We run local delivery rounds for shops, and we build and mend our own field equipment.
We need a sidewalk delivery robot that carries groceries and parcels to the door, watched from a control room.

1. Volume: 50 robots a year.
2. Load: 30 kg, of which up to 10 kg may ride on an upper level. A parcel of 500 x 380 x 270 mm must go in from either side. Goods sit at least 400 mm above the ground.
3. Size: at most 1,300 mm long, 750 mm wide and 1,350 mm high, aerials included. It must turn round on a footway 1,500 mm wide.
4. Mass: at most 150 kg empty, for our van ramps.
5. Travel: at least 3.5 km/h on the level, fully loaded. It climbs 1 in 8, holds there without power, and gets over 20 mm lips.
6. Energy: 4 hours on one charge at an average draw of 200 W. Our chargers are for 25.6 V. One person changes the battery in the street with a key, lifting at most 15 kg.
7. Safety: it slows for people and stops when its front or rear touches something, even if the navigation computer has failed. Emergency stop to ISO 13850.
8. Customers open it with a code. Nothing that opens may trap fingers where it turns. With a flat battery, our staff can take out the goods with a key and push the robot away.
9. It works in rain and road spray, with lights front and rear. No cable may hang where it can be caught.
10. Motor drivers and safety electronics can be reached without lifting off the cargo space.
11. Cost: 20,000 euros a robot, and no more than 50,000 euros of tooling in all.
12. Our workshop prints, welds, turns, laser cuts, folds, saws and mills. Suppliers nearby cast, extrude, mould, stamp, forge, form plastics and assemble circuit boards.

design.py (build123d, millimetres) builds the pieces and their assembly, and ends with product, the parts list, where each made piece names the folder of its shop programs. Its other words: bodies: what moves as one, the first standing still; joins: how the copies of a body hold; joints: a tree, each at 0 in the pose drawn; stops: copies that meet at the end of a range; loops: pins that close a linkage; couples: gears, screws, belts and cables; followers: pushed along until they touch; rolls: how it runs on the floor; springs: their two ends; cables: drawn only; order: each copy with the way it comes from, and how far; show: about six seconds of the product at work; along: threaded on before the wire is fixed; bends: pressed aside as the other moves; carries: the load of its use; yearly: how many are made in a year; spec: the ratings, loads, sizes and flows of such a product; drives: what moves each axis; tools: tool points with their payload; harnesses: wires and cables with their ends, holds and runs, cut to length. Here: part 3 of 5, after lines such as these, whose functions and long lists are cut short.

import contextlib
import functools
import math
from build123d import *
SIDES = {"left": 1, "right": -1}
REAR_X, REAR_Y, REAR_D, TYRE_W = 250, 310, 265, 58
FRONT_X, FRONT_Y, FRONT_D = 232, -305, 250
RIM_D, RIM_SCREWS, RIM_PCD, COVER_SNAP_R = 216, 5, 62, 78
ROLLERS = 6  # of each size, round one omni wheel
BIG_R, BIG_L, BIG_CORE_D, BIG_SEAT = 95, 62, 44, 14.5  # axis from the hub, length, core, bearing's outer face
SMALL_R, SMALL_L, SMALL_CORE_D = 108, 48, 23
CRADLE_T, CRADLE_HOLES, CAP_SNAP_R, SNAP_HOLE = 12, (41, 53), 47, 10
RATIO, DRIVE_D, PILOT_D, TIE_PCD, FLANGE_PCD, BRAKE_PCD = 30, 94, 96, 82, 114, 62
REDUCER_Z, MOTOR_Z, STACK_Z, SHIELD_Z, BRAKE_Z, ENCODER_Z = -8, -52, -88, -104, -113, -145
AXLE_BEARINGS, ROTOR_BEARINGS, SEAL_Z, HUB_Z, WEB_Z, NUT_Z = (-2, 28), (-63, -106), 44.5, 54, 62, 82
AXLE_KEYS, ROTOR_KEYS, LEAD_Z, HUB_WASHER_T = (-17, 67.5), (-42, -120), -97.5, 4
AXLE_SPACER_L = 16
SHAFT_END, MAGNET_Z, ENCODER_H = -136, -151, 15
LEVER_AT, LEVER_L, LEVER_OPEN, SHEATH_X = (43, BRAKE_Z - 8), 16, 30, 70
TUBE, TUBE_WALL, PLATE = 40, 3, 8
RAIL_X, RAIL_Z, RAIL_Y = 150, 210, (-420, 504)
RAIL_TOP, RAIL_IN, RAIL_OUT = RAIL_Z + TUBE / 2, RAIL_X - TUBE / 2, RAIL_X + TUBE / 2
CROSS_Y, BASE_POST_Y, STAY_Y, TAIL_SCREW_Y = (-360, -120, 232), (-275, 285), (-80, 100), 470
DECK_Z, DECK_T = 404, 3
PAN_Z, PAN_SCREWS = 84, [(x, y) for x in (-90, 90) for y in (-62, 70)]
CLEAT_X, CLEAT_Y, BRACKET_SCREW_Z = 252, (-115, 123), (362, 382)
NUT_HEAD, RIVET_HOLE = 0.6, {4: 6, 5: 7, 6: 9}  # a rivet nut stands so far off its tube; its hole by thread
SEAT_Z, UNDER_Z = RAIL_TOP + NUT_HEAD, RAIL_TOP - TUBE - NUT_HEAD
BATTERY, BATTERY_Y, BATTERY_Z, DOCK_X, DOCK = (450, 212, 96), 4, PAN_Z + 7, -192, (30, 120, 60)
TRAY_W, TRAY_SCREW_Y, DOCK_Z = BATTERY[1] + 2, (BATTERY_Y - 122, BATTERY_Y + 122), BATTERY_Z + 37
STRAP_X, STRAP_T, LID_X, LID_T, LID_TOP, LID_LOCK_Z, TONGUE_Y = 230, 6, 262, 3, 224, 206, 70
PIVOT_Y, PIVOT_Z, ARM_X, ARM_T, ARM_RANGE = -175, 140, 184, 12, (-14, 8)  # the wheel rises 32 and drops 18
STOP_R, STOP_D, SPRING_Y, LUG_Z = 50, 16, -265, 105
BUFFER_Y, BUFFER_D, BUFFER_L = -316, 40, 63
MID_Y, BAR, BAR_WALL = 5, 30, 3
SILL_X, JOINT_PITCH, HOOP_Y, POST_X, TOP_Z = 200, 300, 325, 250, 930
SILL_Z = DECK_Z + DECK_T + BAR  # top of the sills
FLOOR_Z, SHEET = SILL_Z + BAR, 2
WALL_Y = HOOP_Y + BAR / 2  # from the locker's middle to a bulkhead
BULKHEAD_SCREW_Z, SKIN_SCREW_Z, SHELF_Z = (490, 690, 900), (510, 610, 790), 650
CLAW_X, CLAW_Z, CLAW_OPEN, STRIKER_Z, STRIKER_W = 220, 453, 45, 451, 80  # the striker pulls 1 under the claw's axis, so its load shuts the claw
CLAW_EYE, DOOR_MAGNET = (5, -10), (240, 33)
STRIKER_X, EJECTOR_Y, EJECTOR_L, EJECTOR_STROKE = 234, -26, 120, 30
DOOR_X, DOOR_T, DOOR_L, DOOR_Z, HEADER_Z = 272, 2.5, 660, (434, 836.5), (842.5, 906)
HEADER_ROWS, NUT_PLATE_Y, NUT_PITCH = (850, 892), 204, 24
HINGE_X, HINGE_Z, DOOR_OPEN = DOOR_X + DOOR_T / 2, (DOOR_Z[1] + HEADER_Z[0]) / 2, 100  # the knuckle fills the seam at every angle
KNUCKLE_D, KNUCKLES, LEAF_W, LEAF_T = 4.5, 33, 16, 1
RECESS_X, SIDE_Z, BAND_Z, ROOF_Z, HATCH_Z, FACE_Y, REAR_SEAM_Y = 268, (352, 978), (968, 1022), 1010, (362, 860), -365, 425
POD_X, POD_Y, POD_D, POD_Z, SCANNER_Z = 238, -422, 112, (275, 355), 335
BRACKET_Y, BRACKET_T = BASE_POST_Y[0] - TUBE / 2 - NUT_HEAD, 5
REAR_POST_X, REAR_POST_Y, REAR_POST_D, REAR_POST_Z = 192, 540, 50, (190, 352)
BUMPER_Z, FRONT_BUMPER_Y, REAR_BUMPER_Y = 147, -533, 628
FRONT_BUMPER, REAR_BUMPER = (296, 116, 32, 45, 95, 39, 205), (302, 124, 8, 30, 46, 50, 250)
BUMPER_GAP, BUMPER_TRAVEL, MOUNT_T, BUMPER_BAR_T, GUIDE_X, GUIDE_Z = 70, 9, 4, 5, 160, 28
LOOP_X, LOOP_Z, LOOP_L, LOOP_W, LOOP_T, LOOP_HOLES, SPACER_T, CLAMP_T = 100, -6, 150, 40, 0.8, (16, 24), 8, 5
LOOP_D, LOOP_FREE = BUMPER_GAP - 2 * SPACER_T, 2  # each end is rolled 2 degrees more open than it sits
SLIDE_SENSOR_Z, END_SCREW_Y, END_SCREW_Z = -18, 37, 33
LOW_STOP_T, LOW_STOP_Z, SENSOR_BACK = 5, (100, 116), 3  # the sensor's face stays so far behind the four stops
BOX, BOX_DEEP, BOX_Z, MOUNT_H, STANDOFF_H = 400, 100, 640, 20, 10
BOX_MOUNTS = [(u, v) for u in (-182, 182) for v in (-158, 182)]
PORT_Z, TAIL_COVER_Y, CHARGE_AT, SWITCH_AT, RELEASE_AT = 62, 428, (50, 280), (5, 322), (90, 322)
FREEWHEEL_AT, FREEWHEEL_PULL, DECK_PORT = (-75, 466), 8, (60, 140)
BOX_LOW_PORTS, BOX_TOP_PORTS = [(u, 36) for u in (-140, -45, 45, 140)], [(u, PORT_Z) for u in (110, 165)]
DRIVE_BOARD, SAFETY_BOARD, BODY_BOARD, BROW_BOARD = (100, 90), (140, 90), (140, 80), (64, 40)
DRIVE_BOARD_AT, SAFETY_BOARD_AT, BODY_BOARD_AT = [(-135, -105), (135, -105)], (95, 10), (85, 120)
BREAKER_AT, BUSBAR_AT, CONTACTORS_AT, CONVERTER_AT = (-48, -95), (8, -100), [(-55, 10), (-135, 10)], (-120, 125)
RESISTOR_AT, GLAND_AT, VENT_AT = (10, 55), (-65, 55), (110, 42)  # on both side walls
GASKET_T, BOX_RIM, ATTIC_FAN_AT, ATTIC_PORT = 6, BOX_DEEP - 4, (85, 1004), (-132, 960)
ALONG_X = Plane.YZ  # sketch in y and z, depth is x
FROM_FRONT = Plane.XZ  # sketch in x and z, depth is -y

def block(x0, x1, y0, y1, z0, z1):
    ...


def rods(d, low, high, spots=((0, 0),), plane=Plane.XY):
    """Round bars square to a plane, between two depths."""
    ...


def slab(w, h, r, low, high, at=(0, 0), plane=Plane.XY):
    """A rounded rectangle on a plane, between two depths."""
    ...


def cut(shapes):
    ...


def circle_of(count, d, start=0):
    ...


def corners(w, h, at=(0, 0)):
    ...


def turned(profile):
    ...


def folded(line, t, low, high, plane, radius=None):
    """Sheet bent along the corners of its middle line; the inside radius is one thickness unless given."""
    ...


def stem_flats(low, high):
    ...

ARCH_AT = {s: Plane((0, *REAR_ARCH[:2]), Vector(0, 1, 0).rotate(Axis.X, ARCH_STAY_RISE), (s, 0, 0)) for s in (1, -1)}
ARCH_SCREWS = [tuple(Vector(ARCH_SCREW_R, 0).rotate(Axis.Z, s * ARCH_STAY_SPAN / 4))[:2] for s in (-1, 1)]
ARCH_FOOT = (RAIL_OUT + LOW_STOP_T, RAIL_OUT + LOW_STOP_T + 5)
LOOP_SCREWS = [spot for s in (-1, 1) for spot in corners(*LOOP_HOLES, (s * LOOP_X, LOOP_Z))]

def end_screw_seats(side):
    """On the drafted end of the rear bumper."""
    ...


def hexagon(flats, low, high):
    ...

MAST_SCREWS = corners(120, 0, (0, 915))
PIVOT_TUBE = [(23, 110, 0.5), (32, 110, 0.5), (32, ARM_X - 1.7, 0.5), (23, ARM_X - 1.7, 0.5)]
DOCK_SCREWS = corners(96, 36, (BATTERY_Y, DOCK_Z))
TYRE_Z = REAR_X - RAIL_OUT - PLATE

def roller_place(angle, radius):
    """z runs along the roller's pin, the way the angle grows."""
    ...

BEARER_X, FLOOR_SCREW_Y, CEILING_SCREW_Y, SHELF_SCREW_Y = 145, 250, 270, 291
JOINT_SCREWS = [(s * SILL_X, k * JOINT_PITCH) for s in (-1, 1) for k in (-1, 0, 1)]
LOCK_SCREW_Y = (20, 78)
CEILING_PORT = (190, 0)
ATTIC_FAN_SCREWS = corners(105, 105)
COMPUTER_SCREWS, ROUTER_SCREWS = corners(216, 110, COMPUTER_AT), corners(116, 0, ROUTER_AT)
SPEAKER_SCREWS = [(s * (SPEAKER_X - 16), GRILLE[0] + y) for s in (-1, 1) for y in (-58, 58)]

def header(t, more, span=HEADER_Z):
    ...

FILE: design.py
def make_hinge_packer():
    return header(DOOR_X - RECESS_X - LEAF_T, [], (HEADER_Z[0] + 1, HINGE_Z + LEAF_W + 0.5))


NUT_PLATE_HOLES = corners(NUT_PITCH, HEADER_ROWS[1] - HEADER_ROWS[0])


def make_nut_plate():
    with BuildPart() as plate:
        add(slab(40, 54, 4, -3, 0))
        cut(rods(4, -3, 0, NUT_PLATE_HOLES) + rods(6, -3, 0))
    return plate.part


def make_keypad():
    with BuildPart() as keypad:
        add(slab(250, 34, 4, 0, 1.6))
        with BuildSketch(Plane.XY.offset(1.6)), GridLocations(20, 0, 12, 1):
            RectangleRounded(16, 22, 3)
        extrude(amount=0.6)
        add(rods(12, -10, 0))
    return keypad.part


def make_claw():
    """Seen from the front, about its shaft. Its inner face, a ramp down to the shaft's level, draws the door in by up to 5."""
    with BuildPart() as claw:
        with BuildSketch() as outline:
            Polygon((-7, -7), (3, -14), (33, -14), (33, 2), (29, 11), (25.4, 11), (22.1, 0), (22.1, -3.5), (12.5, -3.5), (7, 7), (-7, 7), align=None)
            fillet(outline.vertices(), 0.8)
            with BuildSketch(mode=Mode.SUBTRACT):
                Circle(3.05)
                Rectangle(7, 4.6, mode=Mode.INTERSECT)
        extrude(amount=3)
        cut(rods(3, 0, 3, [CLAW_EYE]))  # for the cord of the key release
    return claw.part


def make_lock_servo():
    """About the foot of its shaft, in the door's directions."""
    x, z = SILL_X - CLAW_X, SILL_Z + 0.5 - CLAW_Z
    with BuildPart() as servo:
        add(slab(46, 24, 3, -70, -28, (-12, 0), FROM_FRONT))
        add(slab(16, 72, 3, z, z + 4, (x, 49)))
        add(rods(16, -28, -8, plane=FROM_FRONT))
        cut(rods(4.5, z, z + 4, [(x, y) for y in LOCK_SCREW_Y]) + rods(8.2, -30, 0, plane=FROM_FRONT))
    return servo.part


def make_lock_shaft():
    with BuildPart() as shaft:
        add(rods(6, -1.5, 1.4, plane=FROM_FRONT)[0] & block(-4, 4, -4, 4, -2.25, 2.25))
        add(rods(8, -29.8, -1.5, plane=FROM_FRONT))
        cut(rods(3, -8, 2, plane=FROM_FRONT))
    return shaft.part


# ---------------------------------------------------------------- electrics

def board_holes(size, at=(0, 0)):
    return corners(size[0] - 10, size[1] - 10, at)


STANDOFFS = [spot for size, at in [(DRIVE_BOARD, at) for at in DRIVE_BOARD_AT] + [(SAFETY_BOARD, SAFETY_BOARD_AT), (BODY_BOARD, BODY_BOARD_AT)] for spot in board_holes(size, at)]
UNIT_SCREWS = corners(0, 72, BREAKER_AT) + corners(0, 96, BUSBAR_AT) + [spot for at in CONTACTORS_AT for spot in corners(0, 56, at)] + corners(0, 84, CONVERTER_AT)
RESISTOR_SCREWS = corners(90, 0, RESISTOR_AT)
LID_SCREWS = [(v, BOX_DEEP - 13) for v in (-160, 160)]
VENT_SCREWS = corners(50, 50, VENT_AT)


def make_electronics_box():
    m = BOX / 2 + SHEET / 2
    line = [(-m, BOX_RIM), (-m, SHEET / 2), (m, SHEET / 2), (m, BOX_RIM)]
    with BuildPart() as box:
        add([folded(line, SHEET, 4 - m, m - 4, plane) for plane in (FROM_FRONT, ALONG_X)])
        cut(rods(6.6, 0, SHEET, BOX_MOUNTS) + rods(4.2, 0, SHEET, STANDOFFS) + rods(5.4, 0, SHEET, UNIT_SCREWS))
        cut(rods(40, m - 2, m + 2, BOX_LOW_PORTS, FROM_FRONT) + rods(40, -m - 2, 2 - m, BOX_TOP_PORTS, FROM_FRONT))
        for d, spots in ((5.4, LID_SCREWS + RESISTOR_SCREWS), (12.2, [GLAND_AT]), (56, [VENT_AT])):
            cut(rods(d, -m - 2, m + 2, spots, ALONG_X))
        cut(rods(4.5, m - 2, m + 2, VENT_SCREWS, ALONG_X) + rods(3.3, -m - 2, 2 - m, VENT_SCREWS, ALONG_X))
    return box.part


def make_corner_bead():
    with BuildPart() as bead:
        add(slab(10, 10, 4, 0, BOX_RIM, (BOX / 2 - 3, BOX / 2 - 3)))
        cut(make_electronics_box())
    return bead.part


def make_lid_gasket():
    """Closed-cell EPDM foam; the box's rim squeezes it by a third."""
    with BuildPart() as gasket:
        add(slab(BOX + 2 * SHEET, BOX + 4 * SHEET, 2, BOX_DEEP - GASKET_T, BOX_DEEP))
        cut(slab(BOX - 16, BOX - 16, 6, BOX_DEEP - GASKET_T, BOX_DEEP))
    return gasket.part


def make_air_filter():
    """Its fleece mat lies behind the bars."""
    with BuildPart() as grille:
        add(slab(64, 64, 4, 0, 8))
        cut(rods(56, 0, 6.5) + rods(4.5, 0, 8, corners(50, 50)) + rods(9, 2, 8, corners(50, 50)))
        cut([slab(4.5, long, 2, 6, 8, (6 * k, 0)) for k, long in enumerate((20, 38, 48, 52, 54, 52, 48, 38, 20), -4)])
    return grille.part


def make_box_lid():
    m = BOX / 2 + 1.5 * SHEET
    with BuildPart() as lid:
        add(folded([(-m, BOX_DEEP - 22), (-m, BOX_DEEP + 1), (m, BOX_DEEP + 1), (m, BOX_DEEP - 22)], SHEET, -m, m, FROM_FRONT))
        add(folded([(-m - 4, BOX_DEEP - 12), (-m - 4, BOX_DEEP + 1), (m + 4, BOX_DEEP + 1), (m + 4, BOX_DEEP - 12)], SHEET, 8 - m, m - 8, ALONG_X))  # laps over the top and bottom walls
        cut(rods(5, -m - 2, m + 2, LID_SCREWS, ALONG_X))
    return lid.part


def board(size, holes):
    with BuildPart() as pcb:
        add(slab(*size, 2, 0, 1.6))
        cut(rods(3.2, 0, 1.6, holes))
    return pcb.part


def make_drive_board():
    return board(DRIVE_BOARD, board_holes(DRIVE_BOARD))


def make_safety_board():
    return board(SAFETY_BOARD, board_holes(SAFETY_BOARD))


def make_body_board():
    return board(BODY_BOARD, board_holes(BODY_BOARD))


def make_brow_board():
    return board(BROW_BOARD, corners(BROW_BOARD[0] - 8, 0))


def footed(w, d, h, foot_w, foot_d, screws):
    """A bought unit's case on a 4 mm foot."""
    with BuildPart() as unit:
        add([slab(foot_w, foot_d, 4, 0, 4), slab(w, d, 4, 4, h)])
        cut(rods(4.5, 0, 4, screws))
    return unit.part


def make_battery():
    """About the middle of its lower edge at the dock."""
    long, wide, high = BATTERY
    with BuildPart() as pack:
        add(slab(wide, high, 6, 0, long, (0, high / 2), ALONG_X))
        chamfer(pack.edges().group_by(Axis.X)[0], 4)  # leads it under the strap
        cut(slab(81, 25, 4, 0, 15, (0, DOCK_Z - BATTERY_Z), ALONG_X))
        cut([slab(110, 28, 8, long - 28, long, (0, 32), ALONG_X), slab(110, 46, 8, long - 28, long - 8, (0, 41), ALONG_X)])  # grip
    return pack.part


def make_battery_dock():
    with BuildPart() as dock:
        add([slab(*DOCK[1:], 4, DOCK_X - DOCK[0], DOCK_X, (BATTERY_Y, DOCK_Z), ALONG_X), slab(80, 24, 4, DOCK_X, DOCK_X + 14, (BATTERY_Y, DOCK_Z), ALONG_X)])
        chamfer(dock.edges().group_by(Axis.X)[-1], 3)
        cut(rods(5, DOCK_X - DOCK[0], DOCK_X - DOCK[0] + 10, DOCK_SCREWS, ALONG_X))
    return dock.part


BREAKER_STUDS = {"in": (0, -20), "drives": (-15, 20), "logic": (15, 20)}


def make_breaker():
    with BuildPart() as breaker:
        add(footed(60, 58, 30, 44, 86, corners(0, 72)))
        add(rods(5, 30, 42, BREAKER_STUDS.values()) + [block(x - 10, x + 10, -4, 4, 30, 38) for x in (-15, 15)])
    return breaker.part


def make_brake_resistor():
    return footed(74, 28, 20, 100, 28, corners(90, 0))


def make_busbar():
    with BuildPart() as busbar:
        add(footed(22, 82, 20, 22, 108, corners(0, 96)))
        add(rods(5, 20, 32, [(0, v) for v in (-30, -10, 10, 30)]))
    return busbar.part


def make_contactor():
    with BuildPart() as contactor:
        add(slab(40, 68, 12, 0, 4))
        add(rods(42, 4, 50) + rods(5, 50, 62, corners(22, 0)))
        cut(rods(4.5, 0, 4, corners(0, 56)))
    return contactor.part


def make_converter():
    with BuildPart() as converter:
        add(footed(74, 70, 32, 50, 96, corners(0, 84)))
        with Locations((0, 0, 32)), GridLocations(8, 0, 8, 1):
            Box(4, 72, 12, mode=Mode.SUBTRACT)
    return converter.part


def make_computer():
    with BuildPart() as computer:
        add(footed(200, 150, 66, 232, 150, corners(216, 110)))
        with Locations((0, 0, 66)), GridLocations(10, 0, 18, 1):
            Box(6, 152, 28, mode=Mode.SUBTRACT)
    return computer.part


LTE_SOCKETS = corners(70, 0, (0, 20))


def make_router():
    with BuildPart() as router:
        add([footed(100, 80, 32, 130, 40, corners(116, 0)), *rods(6.35, -48, -39, LTE_SOCKETS, FROM_FRONT)])  # SMA sockets, 1/4-36
    return router.part


def make_lte_aerial():
    """About its SMA nut; the blade stands up under the plastic roof."""
    with BuildPart() as aerial:
        add([turned([(6.35, 0), (10, 0), (10, 26, 1), (0, 26), (0, 6), (6.35, 6)]), slab(110, 18, 6, 16, 23, (48, 0))])
    return aerial.part


def make_speaker():
    with BuildPart() as speaker:
        add([slab(30, 100, 4, 0, 36, (6, 0)), slab(20, 130, 4, 0, 4, (-14, 0))])
        cut(slab(84, 26, 12, 19, 21, (0, 18), ALONG_X))
        cut(rods(4.5, 0, 4, corners(0, 116, (-16, 0))))
    return speaker.part


def make_microphone():
    with BuildPart() as microphone:
        add([slab(30, 90, 4, 0, 26, (6, 0)), slab(20, 130, 4, 0, 4, (-14, 0))])
        cut(rods(4.5, 0, 4, corners(0, 116, (-16, 0))) + rods(6, 19, 21, corners(60, 0, (0, 16)), ALONG_X))
    return microphone.part


def make_inertial_unit():
    with BuildPart() as unit:
        add([slab(54, 20, 3, 0, 3), slab(34, 26, 3, 0, 14)])
        cut(rods(3.4, 0, 3, corners(44, 0)))
    return unit.part


def box_fan(side, deep, holes):
    with BuildPart() as fan:
        add(slab(side, side, 4, 0, deep))
        cut(rods(0.95 * side, 0, deep) + rods(3.4, 0, deep, holes))
        add(rods(0.48 * side, 0, deep - 1))
        with Locations((0, 0, 1.2)), PolarLocations(0.35 * side, 3):
            Box(0.28 * side, 3, 2.4)
        with Locations((0, 0, deep / 2 + 1)), PolarLocations(side / 3, 7):
            Box(0.23 * side, 0.2 * side, 1, rotation=(40, 0, 0))
    return fan.part


def make_fan():
    return box_fan(60, 15, corners(50, 50))


def make_attic_fan():
    return box_fan(120, 25, ATTIC_FAN_SCREWS)


def make_stop_button():
    with BuildPart() as body:
        add(turned([(0, -13), (22, -13), (22, 0), (29.5, 0), (29.5, 11, 1), (18.3, 11), (18.3, 5), (0, 5)]))
    return body.part


def make_stop_head():
    return turned([(0, 10.2), (18, 10.2), (18, 20), (40, 20, 1.5), (40, 39, 7), (0, 39)])


def make_stop_contacts():
    with BuildPart() as contacts:
        add([slab(29.5, 29.5, 2, -19, -13), block(-9.85, 9.85, -19, 19, -47, -19)])
    return contacts.part


def make_panel_nut():
    with BuildPart() as nut:
        add(turned([(22, -8), (29, -8), (29, -2), (22, -2)]))
        cut(rods(2.9, -8, -2, circle_of(12, 29)))
    return nut.part


def make_main_switch():
    with BuildPart() as switch:
        add(turned([(0, -37), (44, -37, 2), (44, -SHEET), (22, -SHEET), (22, 16, 1), (12.2, 16), (12.2, 0), (0, 0)]))
        add(rods(5, -49, -37, corners(22, 0)))
        cut(stem_flats(-SHEET, 16))
    return switch.part


def make_switch_key():
    with BuildPart() as key:
        add(rods(12, 0, 26) + [slab(42, 22, 8, -3.5, 3.5, (0, 33), FROM_FRONT)])
    return key.part


def make_charge_socket():  # three contacts to IEC 61076-2-103 (XLR)
    with BuildPart() as socket:
        add(turned([(0, -16), (22, -16), (22, 0), (30, 0), (30, 4, 1), (19.2, 4), (19.2, -11), (15.7, -11), (15.7, 3), (0, 3)]))
        cut(rods(2.5, -10, 3, [(-4.1, 0), (4.1, 0), (0, -3.8)]))
    return socket.part


def make_socket_cap():
    return turned([(0, 3), (15.2, 3), (15.2, -4, 0.5), (19.6, -4, 0.5), (19.6, 4), (30, 4), (30, 7, 1), (12, 7), (12, 15, 1), (0, 15)])


def make_door_release():
    """The key frees its cylinder, which is then drawn out and pulls both claws open."""
    with BuildPart() as lock:
        add(turned([(0, -45), (19, -45, 1), (19, -16), (22, -16), (22, 0), (28, 0), (28, 4, 1.5), (16, 4), (16, 6, 0.5), (0, 6)]))
        cut([block(-4, 4, -1, 1, -8, 6), *stem_flats(-16, 0)])
    return lock.part


def make_freewheel_body():
    with BuildPart() as body:
        add(turned([(8, -40), (19, -40, 1), (19, -16), (22, -16), (22, 0), (30, 0), (30, 5, 1.5), (10.1, 5), (10.1, -25), (8, -25)]))
        cut(stem_flats(-16, 0))
    return body.part


def make_freewheel_knob():
    with BuildPart() as knob:
        add(turned([(0, -25), (10, -25), (10, 22), (38, 26, 2), (38, 40, 3), (0, 40)]))
        cut(block(-4, 4, -1, 1, 28, 40))
    return knob.part


def make_bung(bore):
    return turned([(bore, -8), (31, -8), (32.6, -5), (32.6, 0), (40, 0), (40, 2), (bore + 6, 6), (bore, 6)])


def make_loom_bung(bores):
    with BuildPart() as bung:
        add(turned([(0, -8), (31, -8), (32.6, -5), (32.6, 0), (40, 0), (40, 2), (0, 2)]))
        cut([rods(d, -8, 2, [at])[0] for d, *at in bores.values()])
    return bung.part


def make_cable_gland():
    with BuildPart() as gland:
        add([turned([(0, -8), (12, -8, 0.7), (12, 14), (14.4, 14), (14.4, 21, 2.5), (0, 21)]), hexagon(15, 0, 5), hexagon(15, 6, 14)])
        cut(rods(6, -8, 21))
    return gland.part


def make_stud_boot():
    """About the stud's foot. Its crown grips the stud's tip, and the lead leaves along x."""
    with BuildPart() as boot:
        add([turned([(0, 0), (19, 0), (19, 15, 3), (0, 15)]), *rods(12, 0, 30, [(0, 3.5)], ALONG_X)])
        cut(rods(15, 0, 9) + rods(4.8, 9, 12.5) + rods(8, 0, 30, [(0, 3.5)], ALONG_X) + [block(0, 22, -7, 7, -3, 0)])
    return boot.part


def make_socket_boot():
    return turned([(21.6, -8), (26, -8), (26, -27), (9, -42), (9, -50), (4.8, -50), (4.8, -42), (21.6, -26)])


def make_tail_lamp():
    with BuildPart() as lamp:
        add(turned([(0, -16), (22, -16), (22, 0), (56, 0, 1.5), (56, 76), (0, 76)]))
        fillet(lamp.edges().filter_by(GeomType.CIRCLE).sort_by(Axis.Z)[-1], 16)
    return lamp.part


def make_tie_mount():
    with BuildPart() as mount:
        add([slab(20, 20, 2, 0, 2), block(-4, 4, -4, 4, 2, 6)])
        cut(block(-2.6, 2.6, -5, 5, 2, 4.4))
    return mount.part


# ---------------------------------------------------------------- standard parts

HEADS = {"ISO4762": {3: (5.5, 3, 2.5), 4: (7, 4, 3), 5: (8.5, 5, 4), 6: (10, 6, 5), 8: (13, 8, 6)},
         "ISO7380": {3: (5.7, 1.65, 2), 4: (7.6, 2.2, 2.5), 5: (9.5, 2.75, 3), 6: (10.5, 3.3, 4), 8: (14, 4.4, 5)},
         "TAPPING": {2.9: (5.5, 2.4, 2), 3.5: (6.6, 2.9, 2.5), 4.2: (8, 3.5, 3)}}  # across, high, key
SCREW_NAMES = {"ISO4762": "Cap screw M", "ISO7380": "Button screw M", "TAPPING": "Tapping screw "}
BEARINGS = {626: (6, 19, 6), 608: (8, 22, 7), 6001: (12, 28, 8), 6202: (15, 35, 11), 6204: (20, 47, 14)}  # all with rubber seals on both sides (2RS)


def make_screw(kind, d, long):
    across, high, key = HEADS[kind][d]
    crown = [(across, high, 0.08 * d)] if kind == "ISO4762" else [(across, 0.2 * high), (0.82 * across, 0.65 * high), (0.5 * across, high)]
    with BuildPart() as screw:
        add(turned([(0, -long), (d, -long, 0.12 * d), (d, 0), (across, 0), *crown, (0, high)]))
        with BuildSketch(Plane.XY.offset(high)):
            RegularPolygon(key / 2, 6, major_radius=False)
        extrude(amount=-0.6 * high, mode=Mode.SUBTRACT)
    return screw.part


def make_set_screw(d, long, key):
    with BuildPart() as screw:
        add(turned([(0, -long), (d, -long, 0.12 * d), (d, 0), (0, 0)]))
        cut(hexagon(key, -0.6 * d, 0))
    return screw.part


def make_lock_nut(d, flats, high, over_all):
    with BuildPart() as nut:
        with BuildSketch():
            RegularPolygon(flats / 2, 6, major_radius=False)
        extrude(amount=high)
        add(rods(0.9 * flats, high, over_all))
        cut(rods(d, 0, over_all))
    return nut.part


def make_thin_nut(d, flats, high):
    with BuildPart() as nut:
        add(hexagon(flats, 0, high))
        cut(rods(d, 0, high))
    return nut.part


def make_weld_stud(d, long):
    return turned([(0, 0), (d + 1.5, 0), (d + 1.5, 1), (d, 1), (d, long, 0.12 * d), (0, long)])


def make_ring(bore, outside, high, low=0):
    return turned([(bore, low), (outside, low), (outside, high), (bore, high)])

def make_bearing_ring(number, outer):
    bore, outside, wide = BEARINGS[number]
    shoulder = bore + 0.32 * (outside - bore)
    return turned([(shoulder + 0.5, 0), (outside, 0, 0.3), (outside, wide, 0.3), (shoulder + 0.5, wide)] if outer else [(bore, 0, 0.3), (shoulder, 0), (shoulder, wide), (bore, wide, 0.3)])


def make_dowel(d, long):
    return turned([(0, 0), (d, 0, 0.3), (d, long, 0.3), (0, long)])


def make_key(side, long):
    with BuildPart() as key:
        with BuildSketch():
            SlotOverall(long, side)
        extrude(amount=side)
    return key.part


def make_circlip(groove, wide, t):
    with BuildPart() as clip:
        add(rods(groove + 1.6 * wide, 0, t, [(0, 0.2 * wide)]) + rods(4.4, 0, t, corners(8, 0, (0, -groove / 2 - 1))))
        cut(rods(groove, 0, t) + rods(1.7, 0, t, corners(8, 0, (0, -groove / 2 - 1.2))) + [block(-1.7, 1.7, -groove, 0, 0, t)])
    return clip.part


def make_flanged_bush(bore, outside, long, flange, t):
    return turned([(bore, t - long), (outside, t - long, 0.4), (outside, 0), (flange, 0), (flange, t), (bore, t)])


def make_grommet(hole, bore, flange, lip, panel=SHEET):
    return turned([(bore, -panel - lip, 0.8), (flange, -panel - lip, 1), (flange, -panel), (hole, -panel), (hole, 0), (flange, 0), (flange, lip, 1), (bore, lip, 0.8)])


RIVET_NUTS = {4: (0.5, 10, 4.7, 1.1), 5: (NUT_HEAD, 11.9, 5.6, 1.64), 6: (NUT_HEAD, 13.9, 7.2, 3.36)}  # head, body, bore of the neck, grams


def make_rivet_nut(d):  # drawn as sold; setting folds its neck to a collar behind the wall
    (head, long, neck, _), body = RIVET_NUTS[d], RIVET_HOLE[d] - 0.1
    return turned([(d, -long), (body, -long, 0.4), (body, 0), (body + 1, 0), (body + 1, head), (neck, head), (neck, d + 0.5 - long), (d, d + 0.5 - long)])


def make_e_clip():
    with BuildPart() as clip:
        add(make_ring(8, 16, 1))
        cut(block(0, 9, -3.3, 3.3, 0, 1))
    return clip.part


def make_clinch_nut(d, shank, body):
    return turned([(d, -0.9), (shank, -0.9), (shank, 0), (body, 0), (body, 2), (d, 2)])


def make_rubber_mount():
    return turned([(0, 7), (6, 7), (6, 0), (20, 0), (20, MOUNT_H), (6, MOUNT_H), (6, MOUNT_H - 7), (0, MOUNT_H - 7)])


# ---------------------------------------------------------------- places, joins and order of assembly

UP, DOWN, AHEAD, ASTERN = (0, 0, 1), (0, 0, -1), (0, -1, 0), (0, 1, 0)
HERE, FLIP = Location(), Rot(180, 0, 0)
PLACES, BODIES, JOINS, JOINTS, STOPS, SPRINGS, COUPLES, LOOPS, DRIVES, WHEELS, SCREWS = {}, {"chassis": []}, [], [], [], [], [], [], [], [], {}
ORDER, CABLES, BENDS, TIE_MOUNTS = [], [], [], {}
bench = [ORDER]


def facing(point, way, x=None):
    return Plane(origin=point, x_dir=x, z_dir=way).location


def spot(place, *local):
    return [round(v, 3) for v in (place * Pos(*local)).position]


def heading(place, *local):
    return [round(v, 5) for v in (place * Pos(*local)).position - place.position]


def over(place, spots, z=0, turn=HERE):
    return [place * Pos(*s, z) * turn for s in spots]


def copy_of(name, place, body=None):
    PLACES.setdefault(name, []).append(place)
    copy = f"{name}-{len(PLACES[name])}"
    if body:
        BODIES.setdefault(body, []).append(copy)
    return copy


def fit(name, places, way=None, travel=30, body=None, path=None, **joins):
    """Copies of a piece come in from way, or from their own +z, and are joined to other copies."""
    copies, steps = [], {}
    for place in places if isinstance(places, list) else [places]:
        copies.append(copy_of(name, place, body))
        steps.setdefault(tuple(way or heading(place, 0, 0, 1)), []).append(copies[-1])
        JOINS.extend([copies[-1], other, kind] for kind, others in joins.items() for other in others)
    bench[-1].extend({"put": put, "path": path} if path else {"put": put, "from": list(start), "travel": travel} for start, put in steps.items())
    return copies


def fit_unit(parts, place, way=None, travel=30):
    """The parts of one bought unit, each with its body, in one step."""
    copies = [copy_of(name, place, body) for name, body in parts.items()]
    bench[-1].append({"put": copies, "from": list(way or heading(place, 0, 0, 1)), "travel": travel})
    return copies


def screws(kind, d, long, places, body=None, travel=None, path=None):
    # Machine screws carry a dry locking patch, for which the joins have no word
    name = f"{SCREW_NAMES[kind]}{d}x{long}"
    SCREWS[name] = f"{kind} {'' if kind == 'TAPPING' else 'M'}{d}x{long}"
    return fit(name, places, travel=travel or long + 2, body=body, path=path)


def bearing(number, place, way, inner_body, outer_body, seat):
    inner, outer = fit_unit({f"Bearing {number} inner ring": inner_body, f"Bearing {number} outer ring": outer_body}, place, way, 60)
    JOINS.append([outer, seat[0], "press"])
    return inner


@contextlib.contextmanager
def group(name, way=UP, travel=60, path=None):
    bench.append([])
    yield
    steps = bench.pop()
    bench[-1] += [{"group": name, "steps": steps}, {"put": [f"@{name}"], **({"path": path} if path else {"from": list(way), "travel": travel})}]


def hinge(name, on, place, axis=(0, 0, 1), **more):
    JOINTS.append({"name": name, "type": "hinge", "on": on, "moves": name, "at": spot(place, 0, 0, 0), "axis": heading(place, *axis), **more})


def inserts(places, holder):
    return fit("Insert M5", places, press=holder)


def rivet_nuts(d, places, tube):
    return fit(f"Rivet nut M{d}", places, travel=20, crimp=tube)


def bowden(start, sheath, end):
    """A wire from one body to another, in a sheath that lies on the chassis."""
    laid = [["chassis", list(point), list(way)] for point, way in sheath]
    CABLES.extend([{"d": 1.5, "finish": "stainless steel", "through": [*start, *laid, *end]}, {"d": 5, "finish": "black plastic", "through": laid}])


def stick_tie_mounts():
    for holder in [holder for holder in TIE_MOUNTS if holder[:-2] in PLACES]:
        bench[-1] += TIE_MOUNTS.pop(holder)


def side_view(x, y, z):
    return facing((x, y, z), (1, 0, 0), (0, 1, 0))


DRIVE_AT = {s: facing((s * (RAIL_OUT + PLATE), REAR_Y, REAR_D / 2), (s, 0, 0), ASTERN) for s in (1, -1)}
PIVOT_AT = {s: facing((0, PIVOT_Y, PIVOT_Z), (s, 0, 0), ASTERN) for s in (1, -1)}
DOOR_AT = {1: Pos(0, MID_Y), -1: Pos(0, MID_Y) * Rot(0, 0, 180)}
BUMPERS = {"Front": (Pos(0, FRONT_BUMPER_Y, BUMPER_Z), FRONT_BUMPER), "Rear": (Pos(0, REAR_BUMPER_Y, BUMPER_Z) * Rot(0, 0, 180), REAR_BUMPER)}
BOX_AT = facing((0, MID_Y + WALL_Y + SHEET + MOUNT_H, BOX_Z), ASTERN, (-1, 0, 0))
MIDDLE, FRONT_VIEW, SIDE_VIEW = DOOR_AT[1], FROM_FRONT.location, ALONG_X.location
ATTIC_Z, FREEWHEEL = TOP_Z + SHEET, Pos(*FREEWHEEL_AT, SEAT_Z + SHEET)
SWITCH_STUDS = {name: ((SWITCH_AT[0] + x, TAIL_COVER_Y - 36, SWITCH_AT[1]), out) for name, x, out in (("pack", 11, DOWN), ("load", -11, UP))}


def weld_base_frame():
    """MIG welds, in a jig."""
    rails = {1: fit("Rail", Pos(RAIL_X, 0, RAIL_Z))}
    crosses = fit("Cross tube", [Pos(0, y, RAIL_Z) for y in CROSS_Y], travel=50, weld=rails[1])
    rails[-1] = fit("Rail", Pos(-RAIL_X, 0, RAIL_Z), (-1, 0, 0), weld=crosses)
    tubes, nuts = {}, [(over(HERE, corners(160, 0, (0, CROSS_Y[0])), RAIL_TOP), crosses[:1])]
    for s, rail in rails.items():
        out = (s, 0, 0)
        fit("Spring seat", Pos(s * RAIL_X, SPRING_Y, RAIL_Z - TUBE / 2) * FLIP, weld=rail)
        hangers = [fit("Hanger", side_view(s * x - PLATE / 2, PIVOT_Y, PIVOT_Z), DOWN, 60, weld=rail)[0] for x in (RAIL_IN - PLATE / 2, RAIL_OUT + PLATE / 2)]
        tubes[s] = fit("Pivot tube", PIVOT_AT[s], travel=80, weld=hangers)
        fit("Drive plate", side_view(s * (RAIL_OUT + PLATE / 2) + PLATE / 2, REAR_Y, REAR_D / 2), out, weld=rail)
        posts = fit("Base post", [Pos(s * RAIL_X, y, RAIL_TOP) for y in BASE_POST_Y], weld=rail)
        fit("Top flat", DOOR_AT[s] * Pos(0, 0, DECK_Z - PLATE), weld=posts)
        nuts += [(over(HERE, [(s * RAIL_X, y) for y in (*STAY_Y, TAIL_SCREW_Y)], RAIL_TOP) + over(HERE, [(s * RAIL_X, y) for y in (*TRAY_SCREW_Y, BUFFER_Y)], RAIL_TOP - TUBE, FLIP), rail),
                 ([facing((s * RAIL_X, BASE_POST_Y[0] - TUBE / 2, z), AHEAD) for z in BRACKET_SCREW_Z], posts[:1])]
    for place, sizes in BUMPERS.values():
        mount = fit("Bumper mount", place * Pos(0, sizes[5] + BUMPER_GAP + MOUNT_T), heading(place, 0, -1, 0), weld=rails[1] + rails[-1])
        end = place * Pos(0, sizes[5] + BUMPER_GAP + MOUNT_T + RAIL_Y[1], -BUMPER_Z) * Rot(0, 0, 180)
        for s, rail in rails.items():
            fit("Bumper stop", Pos(s * (RAIL_OUT + LOW_STOP_T / 2), 0) * end, (s, 0, 0), weld=rail + mount)
    plate = fit("Tail plate", Pos(0, REAR_POST_Y, REAR_POST_Z[0]), ASTERN, weld=mount)
    fit("Rear post", [Pos(s * REAR_POST_X, REAR_POST_Y, REAR_POST_Z[0]) for s in (1, -1)], weld=plate)
    for places, tube in nuts:  # set after coating
        rivet_nuts(6, places, tube)
    stick_tie_mounts()
    return tubes


def build_drive(side, s):
    at, wheel, rotor, release = DRIVE_AT[s], f"{side} wheel", f"{side} rotor", f"{side} brake release"
    out, back = (s, 0, 0), (-s, 0, 0)
    key_at = lambda r, z: at * facing((r, 0, z), (1, 0, 0), UP)
    with group(f"{side} drive", out, 170):
        housing = fit("Axle housing", at)
        rings = [bearing(6204, at * Pos(0, 0, AXLE_BEARINGS[0]), back, wheel, None, housing)]
        fit("Axle spacer", at * Pos(0, 0, AXLE_BEARINGS[1] - AXLE_SPACER_L / 2), travel=50, body=wheel)
        rings.append(bearing(6204, at * Pos(0, 0, AXLE_BEARINGS[1]), out, wheel, None, housing))
        fit("Shaft seal", at * Pos(0, 0, SEAL_Z), press=housing)
        axle = fit("Axle", at, travel=90, body=wheel, press=rings)
        fit("Circlip 20", at * Pos(0, 0, AXLE_BEARINGS[0] - 1.25), back, body=wheel, snap=axle)
        fit("Key 6x6", key_at(6.5, AXLE_KEYS[0]), path=[[0, 8, 0], [-30 * s, 0, 0]], body=wheel, press=axle)
        fit("Key 6x6", key_at(6.5, AXLE_KEYS[1]), body=wheel, press=axle)
        _, carrier, sun = fit_unit({"Reducer case": None, "Reducer carrier": wheel, "Reducer sun": rotor}, at, back)
        with group(f"{side} motor", back, 30):
            case = fit("Motor housing", at)
            rings = [bearing(6001, at * Pos(0, 0, ROTOR_BEARINGS[0]), back, rotor, None, case)]
            stator = fit("Stator", at, back, 50, glue=case)
            with group(f"{side} rotor set", back, 80):
                shaft = fit("Rotor shaft", at, body=rotor, press=rings)
                magnets = fit("Rotor", at, back, 80, rotor, glue=shaft)
                holder = fit("Magnet holder", at, back, body=rotor, glue=shaft)
                fit("Encoder magnet", at * Pos(0, 0, MAGNET_Z), back, body=rotor, glue=holder)
            with group(f"{side} shield set", back, 60):
                shield = fit("End shield", at)
                JOINS.append([bearing(6001, at * Pos(0, 0, ROTOR_BEARINGS[1]), out, rotor, None, shield), shaft[0], "press"])
            fit("Key 3x3", [key_at(3.2, z) for z in ROTOR_KEYS], body=rotor, press=shaft)
        screws("ISO4762", 5, 110, over(at, circle_of(4, TIE_PCD, 45), BRAKE_Z + 5.5, FLIP))
        fit_unit({"Brake": None, "Brake disc": rotor, "Release lever": release}, at, back, 40)
        screws("ISO4762", 4, 40, over(at, circle_of(3, BRAKE_PCD, 60), ENCODER_Z, FLIP))
        fit("Encoder", at, back)
        screws("ISO7380", 3, 20, over(at, corners(0, 32), ENCODER_Z - ENCODER_H, FLIP))
    screws("ISO4762", 8, 20, over(at, circle_of(4, FLANGE_PCD, 45), 10))
    fit("Wheel hub", at, travel=50, body=wheel)
    fit("Hub washer", at * Pos(0, 0, NUT_Z), body=wheel)
    fit("Lock nut M12", at * Pos(0, 0, NUT_Z + HUB_WASHER_T), body=wheel)
    with group(f"{side} rear wheel", out):
        rim = fit("Rim", at, body=wheel)
        tyre = fit("Tyre", at * Pos(0, 0, TYRE_Z), travel=60, body=wheel, overmould=rim)
    screws("ISO4762", 6, 14, over(at, circle_of(RIM_SCREWS, RIM_PCD), WEB_Z + 6), wheel)
    fit("Wheel cover", at, travel=50, body=wheel, snap=rim)
    hinge(wheel, "chassis", at * Pos(0, 0, 20), (0, 0, s))
    hinge(rotor, "chassis", at * Pos(0, 0, STACK_Z), (0, 0, s))
    COUPLES.append({"follows": rotor, "drive": wheel, "ratio": RATIO, "between": [sun, carrier], "unit": True})
    DRIVES.append({"joint": wheel, "by": stator + magnets, "rated": 21, "peak": 45, "speed": 480, "brake": True})
    WHEELS.append([wheel, *tyre])
    hinge(release, "chassis", at * Pos(LEVER_AT[0], 0, LEVER_AT[1]), (0, -1, 0), range=[0, LEVER_OPEN])
    COUPLES.append({"follows": release, "drive": "freewheel", "ratio": LEVER_OPEN / FREEWHEEL_PULL, "cable": True})
    eye = LEVER_AT[1] - LEVER_L
    bowden([["freewheel", spot(FREEWHEEL, 3 * s, 0, -25), list(DOWN)]], [(spot(FREEWHEEL, 3 * s, 0, -40), DOWN), *[((-15, 445, 122), (1, 0, 0))] * (s > 0), (spot(at, SHEATH_X, 0, eye), AHEAD)],
           [[release, spot(at, LEVER_AT[0], 0, eye), list(AHEAD)]])


def build_roller(kind, name, wheel, place, seat, number):
    core = fit(f"{kind} core", place, body=name)
    rubber = fit(f"{kind} tread", place, travel=70, body=name, glue=core)
    hinge(name, wheel, place)
    inner_ring = lambda turn: bearing(number, place * turn * Pos(0, 0, seat - BEARINGS[number][2]), None, wheel, name, core)
    first = inner_ring(HERE)
    fit(f"{kind} spacer", place * FLIP, travel=50, body=wheel)
    return rubber, [first, inner_ring(FLIP)]


def build_front_corner(side, s, tube):
    arm, wheel, pivot = f"{side} arm", f"{side} omni wheel", PIVOT_AT[s]
    at, out, back = facing((s * FRONT_X, FRONT_Y, FRONT_D / 2), (s, 0, 0), ASTERN), (s, 0, 0), (-s, 0, 0)
    fit("Pivot bush", [pivot * Pos(0, 0, PIVOT_TUBE[2][1]), pivot * Pos(0, 0, PIVOT_TUBE[0][1]) * FLIP], press=tube)
    buffer = fit("Bump stop", Pos(s * RAIL_X, BUFFER_Y, UNDER_Z), DOWN)
    with group(f"{side} arm weldment", out, 95):
        plate = fit("Front arm", side_view(s * (ARM_X + ARM_T / 2) - ARM_T / 2, PIVOT_Y, PIVOT_Z), body=arm)
        fit("Pivot shaft", pivot, back, body=arm, weld=plate)
        stub = fit("Stub axle", at, body=arm, weld=plate)
        lug = fit("Spring lug", Pos(0, SPRING_Y, LUG_Z - PLATE / 2) * Rot(0, 90 - 90 * s, 0), back, body=arm, weld=plate)
        fit("Spring seat", Pos(s * RAIL_X, SPRING_Y, LUG_Z), body=arm, weld=lug)
    fit("Circlip 20", pivot * Pos(0, 0, 107.05), back, body=arm, snap=[f"Pivot shaft-{len(PLACES['Pivot shaft'])}"])
    spring = fit("Arm spring", Pos(s * RAIL_X, SPRING_Y, LUG_Z), back, 50)
    sleeve = fit("Stop sleeve", pivot * Pos(-STOP_R, 0, RAIL_OUT + PLATE))
    screws("ISO7380", 8, 25, pivot * Pos(-STOP_R, 0, RAIL_OUT + PLATE + 15))
    hinge(arm, "chassis", pivot * Pos(0, 0, RAIL_X), (0, 0, s), range=list(ARM_RANGE))
    hinge(wheel, arm, at, (0, 0, s))
    STOPS.extend({"joint": arm, "at": end, "between": plate + sleeve} for end in ARM_RANGE)
    SPRINGS.append({"copy": spring[0], "from": ["chassis", [s * RAIL_X, SPRING_Y, RAIL_Z - TUBE / 2]], "to": [arm, [s * RAIL_X, SPRING_Y, LUG_Z]]})
    BENDS.append(buffer + lug)
    treads, step = [], 360 / ROLLERS
    with group(f"{side} front wheel", out):
        hub = fit("Omni hub", at, body=wheel)
        for z, way in ((-24, back), (9, out)):
            JOINS.append([bearing(6202, at * Pos(0, 0, z), way, arm, wheel, hub), stub[0], "press"])
        with group(f"{side} roller ring", out):  # two chains of rollers, pushed together along two parallel pins
            for half in (0, 1):
                with group(f"{side} half ring {half + 1}", heading(at * roller_place(180 - step / 2, 0), 0, 0, 1)):
                    for k in range(half * ROLLERS // 2, (half + 1) * ROLLERS // 2):
                        small, large = at * roller_place(k * step, SMALL_R), at * roller_place((k + 0.5) * step, BIG_R)
                        with group(f"{side} cradle set {k + 1}", heading(at * roller_place((k - 0.5) * step, 0), 0, 0, 1)):
                            cradle = fit("Cradle", at * Rot(0, 0, k * step), body=wheel)
                            with group(f"{side} small roller set {k + 1}", heading(small, 1, 0, 0), 30):
                                rubber, rings = build_roller("Small", f"{side} small roller {k + 1}", wheel, small, SMALL_L / 2, 626)
                                fit("Roller shim", [small * turn * Pos(0, 0, SMALL_L / 2) for turn in (HERE, FLIP)], travel=10, body=wheel)
                            fit("Pin 6x60", small * Pos(0, 0, -30), travel=65, body=wheel, press=cradle + rings)
                        with group(f"{side} large roller set {k + 1}", heading(large, 0, 0, 1)):
                            more, rings = build_roller("Large", f"{side} large roller {k + 1}", wheel, large, BIG_SEAT, 608)
                            fit("Pin 8x40", large * Pos(0, 0, -20), travel=60, body=wheel, press=rings)
                        treads += rubber + more
        screws("ISO4762", 5, 20, [place for r in CRADLE_HOLES for place in over(at, circle_of(ROLLERS, 2 * r), CRADLE_T / 2)], wheel)
    fit("Circlip 15", at * Pos(0, 0, 20.1), body=arm, snap=stub)
    fit("Hub cap", at, travel=60, body=wheel, snap=hub)
    WHEELS.append([wheel, *treads])


def build_battery_bay():
    with group("tray", DOWN, 50):
        tray = fit("Battery tray", HERE)
        fit("Battery strap", HERE, weld=tray)
        fit("Clinch nut M5", over(HERE, PAN_SCREWS, PAN_Z + 2 * SHEET), press=tray)
        fit("Battery mat", HERE, path=[[0, 0, 10], [480, 0, 0]], glue=tray)
        fit("Battery dock", HERE, travel=100)
        screws("ISO7380", 5, 10, over(SIDE_VIEW, DOCK_SCREWS, DOCK_X - DOCK[0] - SHEET, FLIP))
    screws("ISO7380", 6, 16, over(HERE, [(s * RAIL_X, y) for s in (1, -1) for y in TRAY_SCREW_Y], UNDER_Z - SHEET, FLIP))


def load_battery():
    out, lock = (1, 0, 0), side_view(LID_X + LID_T, BATTERY_Y, LID_LOCK_Z)
    fit("Battery", Pos(DOCK_X, BATTERY_Y, BATTERY_Z), out, 490)
    with group("battery lid set", path=[[3, 0, 8], [60, 0, 0]]):
        lid = fit("Battery lid", HERE)
        fit("Lid pad", side_view(LID_X, BATTERY_Y, BATTERY_Z + 70), (-1, 0, 0), glue=lid)
        fit("Lid lock", lock)
        fit("Panel nut", lock * Pos(0, 0, SHEET - LID_T), (-1, 0, 0))
    bench[-1][-1]["turn"] = {"at": [LID_X + LID_T, 0, PAN_Z + 2 * SHEET], "axis": [0, 1, 0], "angle": 20}  # stood on its tongues and swung shut
    fit("Lid lock plug", lock * Rot(0, 0, 90), travel=60)
    bench[-1][-1]["turn"] = {"at": spot(lock, 0, 0, 0), "axis": list(out), "angle": 90}


def build_bumper(end, at, sizes):
    name, out, inward, bar = f"{end.lower()} bumper", heading(at, 0, -1, 0), heading(at, 0, 1, 0), sizes[5]
    from_behind = lambda spots, y: over(at * FRONT_VIEW, spots, -y, FLIP)
    from_ahead = lambda spots, y: over(at * FRONT_VIEW, spots, -y)
    ports, mount = ([(0, 8)], "Bumper mount-1") if end == "Front" else ([(0, 8), (0, 58)], "Bumper mount-2")
    loops, guides, wall = corners(2 * LOOP_X, 0, (0, LOOP_Z)), corners(2 * GUIDE_X, 0, (0, GUIDE_Z)), bar + BUMPER_GAP
    fit("Cable bush", from_ahead(ports, wall), travel=15, press=[mount])
    fit("Slide sensor", from_ahead([(0, SLIDE_SENSOR_Z)], wall))
    fit("Sensor nut", from_behind([(0, SLIDE_SENSOR_Z)], wall + MOUNT_T))
    with group(f"{name} set", out):
        cover = fit(f"{end} bumper", at, body=name)
        for turn in (0, 180):
            packer = fit(f"{end} packer", at * Rot(0, turn, 0), inward, 100, name, glue=cover)
            fit("Insert M5", [at * Rot(0, turn, 0) * facing((sizes[6], bar - BUMPER_BAR_T, z), ASTERN) for z in (-20, 20)], body=name, press=packer)
        if end == "Rear":
            screws("TAPPING", 4.2, 13, [at * seat.offset(0.25).location for s in (1, -1) for seat in end_screw_seats(s)], name)  # the formed ends are 0.25 thicker than drawn
        fit(f"{end} contact strip", at, out, 100, name, glue=cover)
        with group(f"{name} bar set", inward, 70):
            plate = fit(f"{end} bumper bar", at, body=name)
            fit("Cable bush", from_behind([(0, 8)], bar), body=name, press=plate)
            fit("Loop spacer", from_behind(loops, bar), body=name)
            springs = fit("Spring loop", [at * Pos(x, bar + SPACER_T, z) for x, z in loops], inward)
            fit("Loop clamp", from_behind(loops, bar + SPACER_T + LOOP_T), DOWN, 50, name)
            screws("ISO7380", 5, 20, from_ahead(LOOP_SCREWS, bar - BUMPER_BAR_T), name)
            pins = fit("Bumper guide", from_ahead(guides, wall), inward)
            clips = [fit("E clip", place * Rot(0, 0, -90), UP, 15, snap=[pin])[0] for pin, place in zip(pins, from_ahead(guides, bar - BUMPER_BAR_T))]
        screws("ISO7380", 5, 12, from_behind(corners(2 * sizes[6], 40), bar), name)
    screws("ISO4762", 8, 16, from_behind(guides, wall + MOUNT_T))
    fit("Loop spacer", from_ahead(loops, wall), DOWN, 50)
    fit("Loop clamp", from_ahead(loops, bar + SPACER_T + LOOP_D - LOOP_T), DOWN, 50)
    screws("ISO7380", 5, 20, from_behind(LOOP_SCREWS, wall + MOUNT_T))
    # A knock at one corner also skews the bar by up to 1.6 degrees
    JOINTS.append({"name": name, "type": "slide", "on": "chassis", "moves": name, "at": spot(at, 0, bar, GUIDE_Z), "axis": inward, "range": [0, BUMPER_TRAVEL]})
    STOPS.extend([{"joint": name, "at": 0, "between": plate + clips[1:]}, {"joint": name, "at": BUMPER_TRAVEL, "between": plate + pins[1:]}])
    STOPS.append({"joint": name, "at": BUMPER_TRAVEL, "between": plate + ["Bumper stop-1" if end == "Front" else "Bumper stop-3"]})
    SPRINGS.extend({"copy": copy, "from": ["chassis", spot(at, x + 8, wall - SPACER_T, z)], "to": [name, spot(at, x + 8, bar + SPACER_T, z)]} for copy, (x, z) in zip(springs, loops))


def cover_base():
    fit("Scanner", Pos(0, REAR_POST_Y, REAR_POST_Z[0]))
    screws("ISO4762", 4, 12, over(Pos(0, REAR_POST_Y), corners(36, 0), REAR_POST_Z[0] - 6, FLIP))
    with group("nose", AHEAD, 250):
        nose = fit("Nose cover", HERE)
        fit("Nose stay", HERE, DOWN, 40, glue=nose)
    fit("Washer M6", over(HERE, corners(160, 0, (0, CROSS_Y[0])), SEAT_Z + 5), travel=10)
    screws("ISO7380", 6, 25, over(HERE, corners(160, 0, (0, CROSS_Y[0])), SEAT_Z + 6.6))
    for side, s in SIDES.items():
        Side, turn = side.title(), Rot(0, 0, 90 - 90 * s)
        with group(f"{side} skirt set", (s, 0, 0), 160):
            skirt = fit(f"{Side} skirt", HERE)
            fit("Skirt stay", [Pos(0, y) * turn for y in STAY_Y], (-s, 0, 0), 80, glue=skirt)
            for y in CLEAT_Y:
                inserts(Pos(s * CLEAT_X, y, PAN_Z + SHEET) * FLIP, fit("Skirt cleat", Pos(0, y) * turn, (-s, 0, 0), 80, glue=skirt))
            fit("Arch stay", ARCH_AT[s].location, (-s, 0, 0), 80, glue=skirt)
        fit("Washer M5", over(ARCH_AT[s].location, ARCH_SCREWS, ARCH_FOOT[1]), travel=120)
        screws("ISO7380", 5, 12, over(ARCH_AT[s].location, ARCH_SCREWS, ARCH_FOOT[1] + 1), travel=120)
        from_above = [[0, 0, 60], [-70 * s, 0, 0], [0, 0, 150]]
        fit("Washer M6", [Pos(s * RAIL_X, y, SEAT_Z + 5) for y in STAY_Y], path=from_above)
        screws("ISO7380", 6, 25, [Pos(s * RAIL_X, y, SEAT_Z + 6.6) for y in STAY_Y], path=from_above)
        fit(f"{Side} arch trim", HERE, (s, 0, 0), glue=skirt)
        with group(f"{side} scanner set", AHEAD, 160):
            fit(f"{Side} scanner bracket", HERE)
            fit("Scanner", Pos(s * POD_X, POD_Y, SCANNER_Z) * FLIP)
            screws("ISO7380", 4, 12, over(Pos(s * POD_X, POD_Y), corners(36, 0), SCANNER_Z + BRACKET_T))
        screws("ISO7380", 6, 20, [facing((s * RAIL_X, BRACKET_Y - BRACKET_T, z), AHEAD) for z in BRACKET_SCREW_Z])
    fit("Belly pan", Pos(0, 0, PAN_Z), DOWN)
    screws("ISO7380", 5, 10, over(HERE, [(s * CLEAT_X, y) for s in (1, -1) for y in CLEAT_Y], PAN_Z, FLIP))
    screws("ISO7380", 5, 6, over(HERE, PAN_SCREWS, PAN_Z, FLIP))
    with group("tail cover set", UP, 140):
        fit("Tail cover", HERE)
        charge, switch, release = (facing((x, TAIL_COVER_Y + SHEET / 2, z), ASTERN, (-1, 0, 0)) for x, z in (CHARGE_AT, SWITCH_AT, RELEASE_AT))
        socket = fit("Charge socket", charge)
        fit("Door release", release, travel=50)
        fit("Panel nut", [charge, release], AHEAD, 50)
        fit("Socket cap", charge, press=socket)
        fit("Main switch", switch, AHEAD)
        fit("Panel nut", switch * Pos(0, 0, 8))
        fit("Switch key", switch)
        control = fit_unit({"Freewheel body": None, "Freewheel knob": "freewheel"}, FREEWHEEL, travel=50)
        fit("Panel nut", FREEWHEEL, DOWN, 50)
    JOINTS.append({"name": "freewheel", "type": "slide", "on": "chassis", "moves": "freewheel", "at": spot(FREEWHEEL, 0, 0, 0), "axis": list(UP), "range": [0, FREEWHEEL_PULL], "holds_by": control})
    screws("ISO7380", 6, 16, over(HERE, corners(2 * RAIL_X, 0, (0, TAIL_SCREW_Y)), SEAT_Z + SHEET))


def build_locker():
    """Its frame is TIG welded."""
    both = list(DOOR_AT.values())
    deck = fit("Deck", MIDDLE * Pos(0, 0, DECK_Z))
    fit("Cable bush", MIDDLE * Pos(*DECK_PORT, DECK_Z + DECK_T), press=deck)
    stick_tie_mounts()
    with group("locker frame"):
        sills = fit("Sill", both[0] * Pos(SILL_X, 0, SILL_Z - BAR / 2))
        low = fit("Hoop bar", [at * Pos(0, -HOOP_Y, SILL_Z + BAR / 2) for at in both], weld=sills)
        sills += fit("Sill", both[1] * Pos(SILL_X, 0, SILL_Z - BAR / 2), DOWN, weld=low)
        bearers = fit("Floor bearer", [at * Pos(BEARER_X, 0, SILL_Z + BAR / 2 - NUT_HEAD) for at in both], travel=40, weld=low)
        posts, nuts = [], []
        for at, bar in zip(both, low[::-1]):
            posts.append(fit("Strut post", at * Pos(POST_X, HOOP_Y, SILL_Z), travel=40, weld=[bar]) + fit("Plain post", at * Pos(-POST_X, HOOP_Y, SILL_Z), travel=40, weld=[bar]))
        for k, at in enumerate(both):
            bar = fit("Hoop bar", at * Pos(0, NUT_HEAD - HOOP_Y, TOP_Z - BAR / 2), travel=40, weld=posts[1 - k])
            rail = fit("Cant rail", at * Pos(POST_X, 0, TOP_Z - BAR / 2 - NUT_HEAD), travel=40, weld=[posts[k][0], posts[1 - k][1]])
            nuts += [(5, over(at * FRONT_VIEW, MAST_SCREWS, WALL_Y - NUT_HEAD), bar), (5, over(at, corners(0, 2 * CEILING_SCREW_Y, (POST_X, 0)), TOP_Z - NUT_HEAD), rail),
                     (5, over(MIDDLE, [((1 - 2 * k) * BEARER_X, y) for y in (-FLOOR_SCREW_Y, FLOOR_SCREW_Y)], FLOOR_Z - NUT_HEAD), [bearers[k]]),
                     (4, over(at, [(SILL_X, y) for y in LOCK_SCREW_Y], SILL_Z), [sills[k]])]
        for size, places, tube in nuts:
            rivet_nuts(size, places, tube)
    screws("ISO4762", 8, 16, over(MIDDLE, JOINT_SCREWS, SILL_Z - BAR + BAR_WALL), travel=50)
    for side, s in SIDES.items():
        at, claw = DOOR_AT[s] * Pos(CLAW_X, 0, CLAW_Z), f"{side} claw"
        with group(f"{side} lock"):
            servo = fit_unit({"Lock servo": None, "Lock shaft": claw}, at)
            fit("Claw", at * Pos(0, 1.5) * FRONT_VIEW, body=claw)
            screws("ISO7380", 3, 8, at * Pos(0, -1.5) * FRONT_VIEW, claw)
        screws("ISO4762", 4, 16, over(DOOR_AT[s], [(SILL_X, y) for y in LOCK_SCREW_Y], SILL_Z + 4.5))
        hinge(claw, "chassis", at * Pos(0, 15), (0, 1, 0), range=[0, CLAW_OPEN])
        DRIVES.append({"joint": claw, "by": servo, "rated": 0.5, "peak": 1.5, "speed": 180})
        out, z = (s, 0, 0), CLAW_Z + CLAW_EYE[1]
        sheath = [((RELEASE_AT[0] + 3 * s, TAIL_COVER_Y - 44, RELEASE_AT[1]), AHEAD), ((DECK_PORT[0] + 3 * s, 215, 335), AHEAD), (spot(MIDDLE, DECK_PORT[0] + 3 * s, DECK_PORT[1], DECK_Z), UP),
                  ((45 + 15 * s, 90, z), (0.3 * (s - 1), -1, 0)), ((s * (BEARER_X - BAR / 2 - 5), MID_Y, z), out), ((s * (BEARER_X + BAR / 2 - BAR_WALL), MID_Y, z), out)]
        bowden([], sheath, [[claw, spot(at, CLAW_EYE[0] - 6, -4, CLAW_EYE[1]), list(out)], [claw, spot(at, CLAW_EYE[0], 0, CLAW_EYE[1]), heading(at, 0, 1, 0)]])  # hooked into the eye
    ejector = DOOR_AT[-1] * side_view(STRIKER_X, EJECTOR_Y, SILL_Z + BAR / 2 - NUT_HEAD)
    with group("ejector set", (1, 0, 0), 110):
        fit_unit({"Ejector": None, "Ejector pin": "ejector"}, ejector)
        fit("Thin nut M16", ejector * Pos(0, 0, BEARER_X - BAR / 2 - STRIKER_X) * FLIP)
    fit("Thin nut M16", ejector * Pos(0, 0, BEARER_X + BAR / 2 - STRIKER_X), path=[[-78, 0, 0], [0, 0, 40]])
    JOINTS.append({"name": "ejector", "type": "slide", "on": "chassis", "moves": "ejector", "at": spot(ejector, 0, 0, -20), "axis": heading(ejector, 0, 0, 1), "range": [0, EJECTOR_STROKE]})
    fit("Cargo floor", MIDDLE * Pos(0, 0, FLOOR_Z), path=[[0, 0, 20], [520, 0, 0]])
    screws("ISO7380", 5, 16, over(MIDDLE, corners(2 * BEARER_X, 2 * FLOOR_SCREW_Y), FLOOR_Z + 3))
    for end, at in zip(("Front", "Rear"), both):
        wall, inward = at * Pos(0, -WALL_Y), heading(at, 0, 1, 0)
        with group(f"{end.lower()} bulkhead set", heading(at, 0, -1, 0), 70):
            sheet = fit(f"{end} bulkhead", wall)
            fit("Clinch nut M5", over(wall * FRONT_VIEW, corners(300, 0, (0, SHELF_Z - 18)), SHEET), press=sheet)
            rail = fit("Shelf rail", wall * Pos(0, 0, SHELF_Z), inward)
            fit("Clinch nut M5", over(at, corners(300, 0, (0, -SHELF_SCREW_Y)), SHELF_Z - SHEET, FLIP), press=rail)
            screws("ISO7380", 5, 8, over(wall * FRONT_VIEW, corners(300, 0, (0, SHELF_Z - 18)), -SHEET, FLIP))
            if end == "Rear":
                fit("Grommet 40", facing((ATTIC_PORT[0], MID_Y + WALL_Y + SHEET, ATTIC_PORT[1]), ASTERN), snap=sheet)
                fit("Rubber mount", over(BOX_AT, BOX_MOUNTS, -MOUNT_H))
                screws("ISO7380", 6, 8, over(BOX_AT, BOX_MOUNTS, -MOUNT_H - SHEET, FLIP))
        screws("ISO7380", 5, 10, over(wall * FRONT_VIEW, [(s * POST_X, z) for s in (-1, 1) for z in BULKHEAD_SCREW_Z], SHEET))
    with group("ceiling set"):
        ceiling = fit("Ceiling", MIDDLE * Pos(0, 0, TOP_Z))
        fit("Clinch nut M4", over(HERE, COMPUTER_SCREWS + ROUTER_SCREWS + SPEAKER_SCREWS, TOP_Z, FLIP), press=ceiling)
        fit("Grommet 25", MIDDLE * Pos(*CEILING_PORT, ATTIC_Z), snap=ceiling)
    screws("ISO7380", 5, 16, over(MIDDLE, corners(2 * POST_X, 2 * CEILING_SCREW_Y), ATTIC_Z))
    fan = facing((ATTIC_FAN_AT[0], MID_Y + WALL_Y + SHEET, ATTIC_FAN_AT[1]), ASTERN, UP)
    fit("Attic fan", fan)
    screws("TAPPING", 4.2, 13, over(fan, ATTIC_FAN_SCREWS, -SHEET, FLIP))


def on_box_sides(spots, out=0):
    """Places that look out from the box's left, then its right wall."""
    return [BOX_AT * facing((s * (BOX / 2 + SHEET + out), v, w), (s, 0, 0), (0, 1, 0)) for s in (-1, 1) for v, w in spots]
